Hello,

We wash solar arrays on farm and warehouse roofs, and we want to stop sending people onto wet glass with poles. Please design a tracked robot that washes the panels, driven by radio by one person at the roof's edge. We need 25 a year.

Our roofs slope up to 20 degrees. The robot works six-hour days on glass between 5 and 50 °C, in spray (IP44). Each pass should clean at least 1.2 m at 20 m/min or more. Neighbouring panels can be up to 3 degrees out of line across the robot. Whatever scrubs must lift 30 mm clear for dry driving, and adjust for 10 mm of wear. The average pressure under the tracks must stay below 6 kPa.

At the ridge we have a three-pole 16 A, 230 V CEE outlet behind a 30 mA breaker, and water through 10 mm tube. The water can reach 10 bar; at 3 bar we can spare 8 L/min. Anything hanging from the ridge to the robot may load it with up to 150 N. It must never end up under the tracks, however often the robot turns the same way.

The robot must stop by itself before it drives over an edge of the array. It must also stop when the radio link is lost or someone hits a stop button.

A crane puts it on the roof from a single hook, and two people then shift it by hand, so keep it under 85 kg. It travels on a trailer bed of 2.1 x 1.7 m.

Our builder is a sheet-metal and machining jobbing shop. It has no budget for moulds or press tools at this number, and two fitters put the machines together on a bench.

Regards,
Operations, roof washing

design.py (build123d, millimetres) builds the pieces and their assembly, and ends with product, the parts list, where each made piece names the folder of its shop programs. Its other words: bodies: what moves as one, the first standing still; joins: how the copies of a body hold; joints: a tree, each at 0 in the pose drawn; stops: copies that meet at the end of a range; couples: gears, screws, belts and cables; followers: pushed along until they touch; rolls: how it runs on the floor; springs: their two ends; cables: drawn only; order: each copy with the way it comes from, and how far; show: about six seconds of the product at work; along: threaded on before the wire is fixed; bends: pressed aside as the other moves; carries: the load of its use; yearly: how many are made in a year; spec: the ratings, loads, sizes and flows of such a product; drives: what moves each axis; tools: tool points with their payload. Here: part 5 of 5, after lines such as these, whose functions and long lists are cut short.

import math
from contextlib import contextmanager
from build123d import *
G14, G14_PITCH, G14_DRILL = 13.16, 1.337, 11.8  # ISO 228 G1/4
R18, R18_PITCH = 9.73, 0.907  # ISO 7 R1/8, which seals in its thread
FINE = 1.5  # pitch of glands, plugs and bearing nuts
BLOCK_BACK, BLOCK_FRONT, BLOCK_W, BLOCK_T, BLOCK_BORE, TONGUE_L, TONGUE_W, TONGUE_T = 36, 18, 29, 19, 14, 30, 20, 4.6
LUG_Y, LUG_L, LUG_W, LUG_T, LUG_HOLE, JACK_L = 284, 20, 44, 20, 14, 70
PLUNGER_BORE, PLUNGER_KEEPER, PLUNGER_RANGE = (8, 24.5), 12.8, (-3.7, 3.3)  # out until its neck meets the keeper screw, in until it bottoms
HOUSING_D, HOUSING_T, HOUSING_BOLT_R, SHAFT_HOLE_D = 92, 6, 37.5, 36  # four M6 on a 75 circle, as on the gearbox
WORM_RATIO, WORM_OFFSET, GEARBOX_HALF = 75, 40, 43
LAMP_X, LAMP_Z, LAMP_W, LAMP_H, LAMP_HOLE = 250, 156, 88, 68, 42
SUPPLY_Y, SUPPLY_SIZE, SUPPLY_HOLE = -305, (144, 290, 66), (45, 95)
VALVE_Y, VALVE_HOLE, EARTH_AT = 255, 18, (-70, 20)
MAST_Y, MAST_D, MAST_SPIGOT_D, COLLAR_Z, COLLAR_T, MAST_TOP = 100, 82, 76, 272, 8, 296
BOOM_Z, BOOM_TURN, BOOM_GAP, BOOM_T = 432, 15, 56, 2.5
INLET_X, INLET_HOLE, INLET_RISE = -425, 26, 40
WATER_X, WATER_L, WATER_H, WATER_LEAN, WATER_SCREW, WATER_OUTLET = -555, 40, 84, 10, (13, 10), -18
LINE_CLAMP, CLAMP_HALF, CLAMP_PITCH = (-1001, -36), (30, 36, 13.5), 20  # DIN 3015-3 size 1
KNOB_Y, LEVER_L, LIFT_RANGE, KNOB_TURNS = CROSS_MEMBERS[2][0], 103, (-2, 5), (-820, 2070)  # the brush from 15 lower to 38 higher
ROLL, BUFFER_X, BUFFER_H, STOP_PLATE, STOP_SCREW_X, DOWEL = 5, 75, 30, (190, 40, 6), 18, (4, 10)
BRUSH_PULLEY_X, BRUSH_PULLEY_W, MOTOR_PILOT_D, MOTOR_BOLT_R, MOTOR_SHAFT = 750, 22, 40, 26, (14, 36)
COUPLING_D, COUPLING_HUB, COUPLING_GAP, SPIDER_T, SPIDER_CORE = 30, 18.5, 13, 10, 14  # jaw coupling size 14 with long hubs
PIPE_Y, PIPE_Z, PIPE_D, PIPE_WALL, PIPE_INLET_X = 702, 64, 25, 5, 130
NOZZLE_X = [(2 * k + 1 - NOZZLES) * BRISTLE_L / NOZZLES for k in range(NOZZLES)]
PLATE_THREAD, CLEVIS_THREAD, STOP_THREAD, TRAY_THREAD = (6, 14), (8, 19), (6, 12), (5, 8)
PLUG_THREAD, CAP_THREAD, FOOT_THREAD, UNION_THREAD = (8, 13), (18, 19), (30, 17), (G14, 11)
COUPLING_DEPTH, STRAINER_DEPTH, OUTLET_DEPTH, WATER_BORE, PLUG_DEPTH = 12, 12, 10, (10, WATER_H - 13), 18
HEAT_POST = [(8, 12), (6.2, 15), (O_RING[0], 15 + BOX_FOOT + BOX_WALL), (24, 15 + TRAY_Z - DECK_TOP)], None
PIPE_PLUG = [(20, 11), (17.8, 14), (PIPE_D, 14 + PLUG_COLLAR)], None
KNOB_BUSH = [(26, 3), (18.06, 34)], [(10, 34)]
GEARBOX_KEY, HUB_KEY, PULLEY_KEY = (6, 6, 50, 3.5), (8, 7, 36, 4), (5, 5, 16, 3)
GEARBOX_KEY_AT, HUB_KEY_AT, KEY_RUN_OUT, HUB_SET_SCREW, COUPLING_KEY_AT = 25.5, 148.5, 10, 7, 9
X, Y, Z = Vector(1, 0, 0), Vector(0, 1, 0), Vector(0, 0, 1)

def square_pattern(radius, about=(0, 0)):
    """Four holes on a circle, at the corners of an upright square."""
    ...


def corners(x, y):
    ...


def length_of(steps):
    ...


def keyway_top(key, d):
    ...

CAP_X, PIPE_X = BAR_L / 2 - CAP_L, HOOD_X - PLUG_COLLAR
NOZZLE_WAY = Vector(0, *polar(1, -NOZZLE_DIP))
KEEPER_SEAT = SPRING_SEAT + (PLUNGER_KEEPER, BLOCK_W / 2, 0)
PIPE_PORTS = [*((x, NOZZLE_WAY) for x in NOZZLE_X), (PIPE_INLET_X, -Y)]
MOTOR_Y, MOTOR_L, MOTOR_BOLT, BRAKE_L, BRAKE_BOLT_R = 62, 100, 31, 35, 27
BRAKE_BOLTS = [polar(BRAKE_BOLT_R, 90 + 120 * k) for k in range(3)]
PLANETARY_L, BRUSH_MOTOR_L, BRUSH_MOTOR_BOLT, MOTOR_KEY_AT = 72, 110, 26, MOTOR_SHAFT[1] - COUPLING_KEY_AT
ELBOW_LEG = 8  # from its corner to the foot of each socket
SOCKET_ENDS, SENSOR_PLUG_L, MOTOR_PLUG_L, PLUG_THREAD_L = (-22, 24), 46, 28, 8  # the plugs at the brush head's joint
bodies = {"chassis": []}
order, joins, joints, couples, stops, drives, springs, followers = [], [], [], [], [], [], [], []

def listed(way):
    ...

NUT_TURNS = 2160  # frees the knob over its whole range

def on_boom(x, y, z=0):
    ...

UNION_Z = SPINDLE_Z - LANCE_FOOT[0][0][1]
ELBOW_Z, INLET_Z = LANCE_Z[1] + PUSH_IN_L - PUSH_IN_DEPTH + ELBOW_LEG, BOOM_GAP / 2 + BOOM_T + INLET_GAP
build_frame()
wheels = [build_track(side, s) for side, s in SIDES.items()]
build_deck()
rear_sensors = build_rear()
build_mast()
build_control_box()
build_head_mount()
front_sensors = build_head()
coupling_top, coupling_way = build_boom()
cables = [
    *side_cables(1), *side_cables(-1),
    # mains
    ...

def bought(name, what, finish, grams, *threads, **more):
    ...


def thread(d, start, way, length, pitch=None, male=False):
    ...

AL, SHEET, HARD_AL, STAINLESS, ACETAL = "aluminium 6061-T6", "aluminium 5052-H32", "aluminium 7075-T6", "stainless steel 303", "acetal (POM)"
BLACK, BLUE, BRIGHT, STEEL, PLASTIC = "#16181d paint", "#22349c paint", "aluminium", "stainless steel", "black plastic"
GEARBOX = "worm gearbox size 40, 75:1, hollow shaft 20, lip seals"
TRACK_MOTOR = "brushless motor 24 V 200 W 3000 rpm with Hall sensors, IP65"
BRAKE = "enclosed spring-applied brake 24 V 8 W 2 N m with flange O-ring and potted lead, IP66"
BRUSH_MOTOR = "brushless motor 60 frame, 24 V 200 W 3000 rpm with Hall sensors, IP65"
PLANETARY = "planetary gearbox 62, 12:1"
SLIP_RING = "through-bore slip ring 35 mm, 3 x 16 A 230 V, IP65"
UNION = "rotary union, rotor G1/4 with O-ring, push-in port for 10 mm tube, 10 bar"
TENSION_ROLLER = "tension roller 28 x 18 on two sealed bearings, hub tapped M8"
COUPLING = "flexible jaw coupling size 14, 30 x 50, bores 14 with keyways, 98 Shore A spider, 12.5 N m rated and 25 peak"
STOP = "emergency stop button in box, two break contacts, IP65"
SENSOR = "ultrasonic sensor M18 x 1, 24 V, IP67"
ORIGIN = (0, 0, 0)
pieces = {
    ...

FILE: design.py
    **bought("Spindle cap", "rubber end cap 35, punched for two 8 mm lines", "black rubber", 6, material="rubber EPDM"),
    **bought("Slot grommet", "oval grommet 11 x 29", "black rubber", 1, material="rubber EPDM"), **bought("Beam cap", "ribbed tube plug 40 x 40", PLASTIC, 8, material="TPE"),
    **bought("Rib grommet", "grommet 12 x 6 for an 8 mm wall", "black rubber", 1, material="rubber EPDM"),
    **bought("Grommet", "grommet 12 x 6", "black rubber", 1, material="rubber EPDM"), **bought("Cable saddle", "screw-on saddle with its cable tie", PLASTIC, 3, material="PA6"),
    **bought("Track belt", "timing belt AT10 120 x 2080 with K13 guide, steel cords", "black rubber", 1450, material="TPU"),
    **bought("Gearbox", GEARBOX, "#4a4f55 paint", 1400, *(thread(6, (s * GEARBOX_HALF, y, z), -s * X, 13) for s in (1, -1) for y, z in square_pattern(HOUSING_BOLT_R)),
             *(thread(5, (x, MOTOR_Y, WORM_OFFSET + z), -Y, 11) for x, z in corners(MOTOR_BOLT, MOTOR_BOLT))),
    **bought("Worm wheel", GEARBOX, "bronze", 480), **bought("Worm", GEARBOX, "steel", 220),
    **bought("Track motor", TRACK_MOTOR, BLACK, 900, *(thread(4, (x, y, MOTOR_L), -Z, 9) for x, y in BRAKE_BOLTS)), **bought("Track rotor", TRACK_MOTOR, "steel", 400),
    **bought("Brake", BRAKE, BLACK, 340), **bought("Brake disc", BRAKE, "steel", 40),
    **bought("Brush motor", BRUSH_MOTOR, "#6f777d paint", 850, thread(20, (42, 0, 20 - BRUSH_MOTOR_L), -X, PLUG_THREAD_L + 2, FINE, True)), **bought("Brush rotor", BRUSH_MOTOR, "steel", 300),
    **bought("Motor plug", "keyed circular plug M20 x 1.5, three 20 A and five signal poles, IP67", PLASTIC, 30, thread(20, ORIGIN, -Z, PLUG_THREAD_L, FINE)),
    **bought("Coupling hub", COUPLING, BRIGHT, 32, thread(4, (COUPLING_D / 2, 0, COUPLING_KEY_AT), -X, COUPLING_D / 2 - keyway_top(PULLEY_KEY, MOTOR_SHAFT[0]))),
    **bought("Coupling spider", COUPLING, "#c8202c plastic", 5, material="TPU"),
    **bought("Disc stack", "stack of 16 stainless disc springs DIN 2093, 18 x 8.2 x 0.8, in series, 20.8 free, 110 N/mm", STEEL, 20),

    **bought("Planetary housing", PLANETARY, "#6f777d paint", 520, *(thread(5, (x, y, 0), -Z, 10) for x, y in square_pattern(MOTOR_BOLT_R)),
             *(thread(4, (x, y, -PLANETARY_L), Z, 10) for x, y in corners(BRUSH_MOTOR_BOLT, BRUSH_MOTOR_BOLT))),
    **bought("Planet carrier", PLANETARY, "steel", 290), **bought("Sun gear", PLANETARY, "steel", 40),
    **bought("Brush pulley", "timing pulley 32-5M-15 without flanges, bore 15 with keyway", BRIGHT, 95), **bought("Flanged pulley", "timing pulley 32-5M-15, bore 15 with keyway", BRIGHT, 100),
    **bought("Tensioner hub", TENSION_ROLLER, STEEL, 25, thread(8, ORIGIN, Z, 15)), **bought("Tensioner roller", TENSION_ROLLER, STEEL, 30),
    **bought("Brush belt", "timing belt HTD 675-5M-15", "black rubber", 40, material="rubber CR"),
    **bought("Brush segment", "roller brush 180 x 700, nylon bristles 0.2 on a cross-drilled 50 core", "#17407a plastic", 1150, material="nylon bristles"),
    **bought("Nozzle", "flat fan nozzle R1/8 with sealing coat, 130 degrees, 0.9 L/min at 3 bar", PLASTIC, 2, thread(R18, ORIGIN, -Z, PIPE_WALL, R18_PITCH, True), material=ACETAL),
    **bought("Hose fitting", "push-in fitting G1/4 with O-ring, for 10 mm tube", STEEL, 20, thread(G14, ORIGIN, -Z, 8, G14_PITCH, True)),
    **bought("Pipe fitting", "push-in fitting R1/8, taper thread with sealing coat, for 10 mm tube", STEEL, 18, thread(R18, ORIGIN, -Z, PIPE_WALL, R18_PITCH, True)),
    **bought("Hose elbow", "push-in reducing elbow with steel-toothed collets, for 10 mm hose and 8 mm metal tube, 10 bar", PLASTIC, 12, material=ACETAL),
    **bought("Clamp plate", "tapped plate M6 for a twin clamp DIN 3015-3", STEEL, 40, thread(6, ORIGIN, Z, 5)),
    **bought("Coupling nipple", "quick coupling nipple G1/4 with O-ring and check valve", STEEL, 70, thread(G14, ORIGIN, -Z, 10, G14_PITCH, True)),
    **bought("Hose coupling", "quick coupling socket for 10 mm hose", "#d8302c plastic", 35),
    **bought("Strainer", "strainer bowl M20 x 1.5 with O-ring and 100 mesh screen", PLASTIC, 30, thread(20, ORIGIN, -Z, 10, FINE, True)),
    **bought("Line clamp", "half of a twin clamp DIN 3015-3 for 10 mm lines", PLASTIC, 9, material="PP"),
    **bought("Union body", UNION, STEEL, 190), **bought("Union rotor", UNION, STEEL, 55, thread(G14, ORIGIN, Z, 8, G14_PITCH, True)),
    **bought("Water valve", "solenoid valve 24 V 8 W, normally shut, push-in ports for 10 mm tube, 10 bar", PLASTIC, 220, *(thread(5, (s * VALVE_HOLE, 0, 0), Z, 10) for s in (1, -1))),
    **bought("Slip ring stator", SLIP_RING, PLASTIC, 200), **bought("Slip ring rotor", SLIP_RING, BRIGHT, 110, thread(4, (17.5, 0, 7), X, 9.5)),
    **bought("Mains inlet", "angled CEE inlet 16 A 230 V, IP44", "#e6e8e8 plastic", 130, *(thread(4, (x, y, 0), Z, 9) for x, y in corners(INLET_HOLE, INLET_HOLE))),
    **bought("Mains connector", "CEE connector 16 A 230 V, IP44", "#1453a8 plastic", 120, thread(24, (0, 0, 120), Z, 14, 2, True)),
    **bought("Connector nut", "cord grip nut M24 for a CEE connector", "#e6e8e8 plastic", 15, thread(24, ORIGIN, Z, 15, 2)),
    **bought("Power supply", "sealed power supply 230 V to 24 V 1500 W with input fuse and thermal cut-out, IP67", "#3a3f45 paint", 4600, *(thread(5, (x, y, 0), -Z, 12) for x, y in corners(*SUPPLY_HOLE))),
    **bought("Motor driver", "brushless motor driver 24 V 15 A, 30 A peak", "#1d1f24 paint", 110),
    **bought("Contactor", "DC contactor 80 A with mirror contact, coil 24 V 2 W", "grey plastic", 100),
    **bought("Fuse block", "fuse block 80 A with minus bus, blade fuses 3 x 20 A and a separate way of 5 A", PLASTIC, 80),
    **bought("Brake chopper", "brake chopper 27 V with its resistor, 10 W, 400 W peak", "#1d1f24 paint", 60),
    **bought("Radio receiver", "safety radio remote receiver 868 MHz, 5 V, with two stop relays 30 V 2 A that open within 0.3 s of a stop or a lost link", PLASTIC, 30),
    **bought("Stop box", STOP, "#2c3438 plastic", 90), **bought("Stop button", STOP, "#c8202c plastic", 20),
    **bought("Beacon", "LED beacon 24 V 1 W, M16 with gasket, IP65", "white plastic", 20, thread(16, ORIGIN, -Z, 12, FINE, True)),
    **bought("Signal lamp", "flush LED signal lamp 24 V 2 W, IP67", "#5b545c plastic", 70, *(thread(4, (0, s * LAMP_HOLE, 0), -Z, 9) for s in (1, -1))),
    **bought("Front edge sensor", SENSOR, STEEL, 45, thread(18, ORIGIN, -Z, 20, 1, True)), **bought("Rear edge sensor", SENSOR + ", plastic barrel with angled head", PLASTIC, 25, thread(18, (0, 0, 16), -Z, 36, 1, True)),
    **bought("Sensor socket", "keyed M12 socket, A-coded, four poles, moulded on its lead, IP67", PLASTIC, 12, thread(12, (0, 0, SOCKET_ENDS[1]), -Z, PLUG_THREAD_L + 1, 1)),
    **bought("Sensor plug", "keyed M12 plug, A-coded, four poles, with screw terminals, IP67", PLASTIC, 18, thread(12, ORIGIN, -Z, PLUG_THREAD_L, 1, True)),
    **bought("Sensor nut", "thin nut M18 x 1", PLASTIC, 2, thread(18, ORIGIN, Z, 4, 1)),
}
pieces["Spindle"]["threads"] = [thread(40, (0, 0, 70), Z, 14, FINE, True), thread(35, (0, 0, 276), Z, 14, FINE, True), thread(FOOT_THREAD[0], ORIGIN, Z, FOOT_THREAD[1], FINE)]
pieces["Lance foot"]["threads"] = [thread(FOOT_THREAD[0], (0, 0, 4.5), Z, 12.5, FINE, True), thread(G14, ORIGIN, Z, UNION_THREAD[1], G14_PITCH)]
pieces["Pipe plug"]["threads"] = [thread(20, ORIGIN, Z, 12.5, FINE, True), thread(PLUG_THREAD[0], (0, 0, length_of(PIPE_PLUG)), -Z, PLUG_THREAD[1])]
pieces["Spray pipe"]["threads"] = [*(thread(20, (s * PIPE_X, 0, 0), -s * X, PLUG_DEPTH, FINE) for s in (1, -1)),
                                   *(thread(R18, X * x + way * (PIPE_D / 2), -way, PIPE_WALL + 2, R18_PITCH) for x, way in PIPE_PORTS)]
pieces["Jack lug"]["threads"] = [thread(8, (-LUG_L / 2, 0, LUG_T / 2), X, LUG_L), *(thread(6, (0, s * LUG_HOLE, 0), Z, LUG_T) for s in (1, -1))]
pieces["Heat post"]["threads"] = [thread(8, ORIGIN, Z, HEAT_POST[0][0][1] + 1.5, male=True), thread(TRAY_THREAD[0], (0, 0, length_of(HEAT_POST)), -Z, TRAY_THREAD[1])]
pieces["Axle block"]["threads"] = [thread(4, KEEPER_SEAT, -Y, (BLOCK_W - PLUNGER_BORE[0]) / 2)]
pieces["Stop plate"]["threads"] = [thread(6, (BUFFER_X, 0, 0), Z, STOP_PLATE[2])]
pieces["Knob bush"]["threads"] = [thread(10, ORIGIN, Z, length_of(KNOB_BUSH))]

product = {
    "name": "Tracked solar panel washing robot",
    "yearly": 25,
    "pieces": pieces,
    "bodies": bodies,
    "joins": joins,
    "joints": joints,
    "stops": stops,
    "couples": couples,
    "followers": followers,
    "springs": springs,
    "bends": [[f"Buffer-{k}", "Beam-1"] for k in (1, 2)],
    "rolls": {"along": [0, 1, 0], "wheels": [list(wheel) for wheel in wheels]},
    "carries": [{"on": ["Line clamp-1"], "newtons": 150}],  # the hanging lines
    "tools": [{"on": "Line clamp-1", "at": listed(on_boom(*LINE_CLAMP)), "payload_kg": 15}],  # the boom carries hose and cable, and nothing else
    "drives": drives,
    "cables": cables,
    "order": order,
    "show": [
        {"move": {"knob nut": NUT_TURNS}, "seconds": 0.3},
        {"move": {"height knob": KNOB_TURNS[1], "brush": 360}, "seconds": 0.8},
        {"move": {"brush levelling": 1.5, "brush": 720}, "seconds": 0.4, "steady": True},
        {"move": {"brush levelling": 0, "height knob": 0, "brush": 1440}, "seconds": 0.8, "steady": True},
        {"move": {"knob nut": 0, "brush": 1800}, "seconds": 0.3, "steady": True},
        {"move": {"roll": 730, "brush": 4800, "boom": 75}, "seconds": 2, "steady": True},
        {"move": {"roll": 0, "brush": 7800, "boom": -110}, "seconds": 2, "steady": True},
    ],
    "spec": {
        "grams": 81000, "volts": 230, "watts": 1500, "ip": 44,
        "loads": [{"in": "Spray pipe-1", "bar": 10}, {"in": "Water block-1", "bar": 10}],
        "flows": [{"of": "water", "bar": 10, "in": listed(coupling_top - coupling_way * 40), "out": listed(on_boom(WATER_X + WATER_L / 2 + 6, WATER_OUTLET)), "bore": 6},
                  {"of": "water", "bar": 10, "in": listed(on_boom(-ELBOW_LEG - 2, ELBOW_Z - BOOM_Z)), "out": [0, MAST_Y + 18, UNION_Z - 32], "bore": 5.5},
                  {"of": "water", "bar": 3, "in": [PIPE_INLET_X, PIPE_Y - PIPE_D / 2 - 6, PIPE_Z],
                   "out": listed(Vector(NOZZLE_X[0], PIPE_Y, PIPE_Z) + NOZZLE_WAY * (PIPE_D / 2 + 15)), "bore": 1}],
    },
}
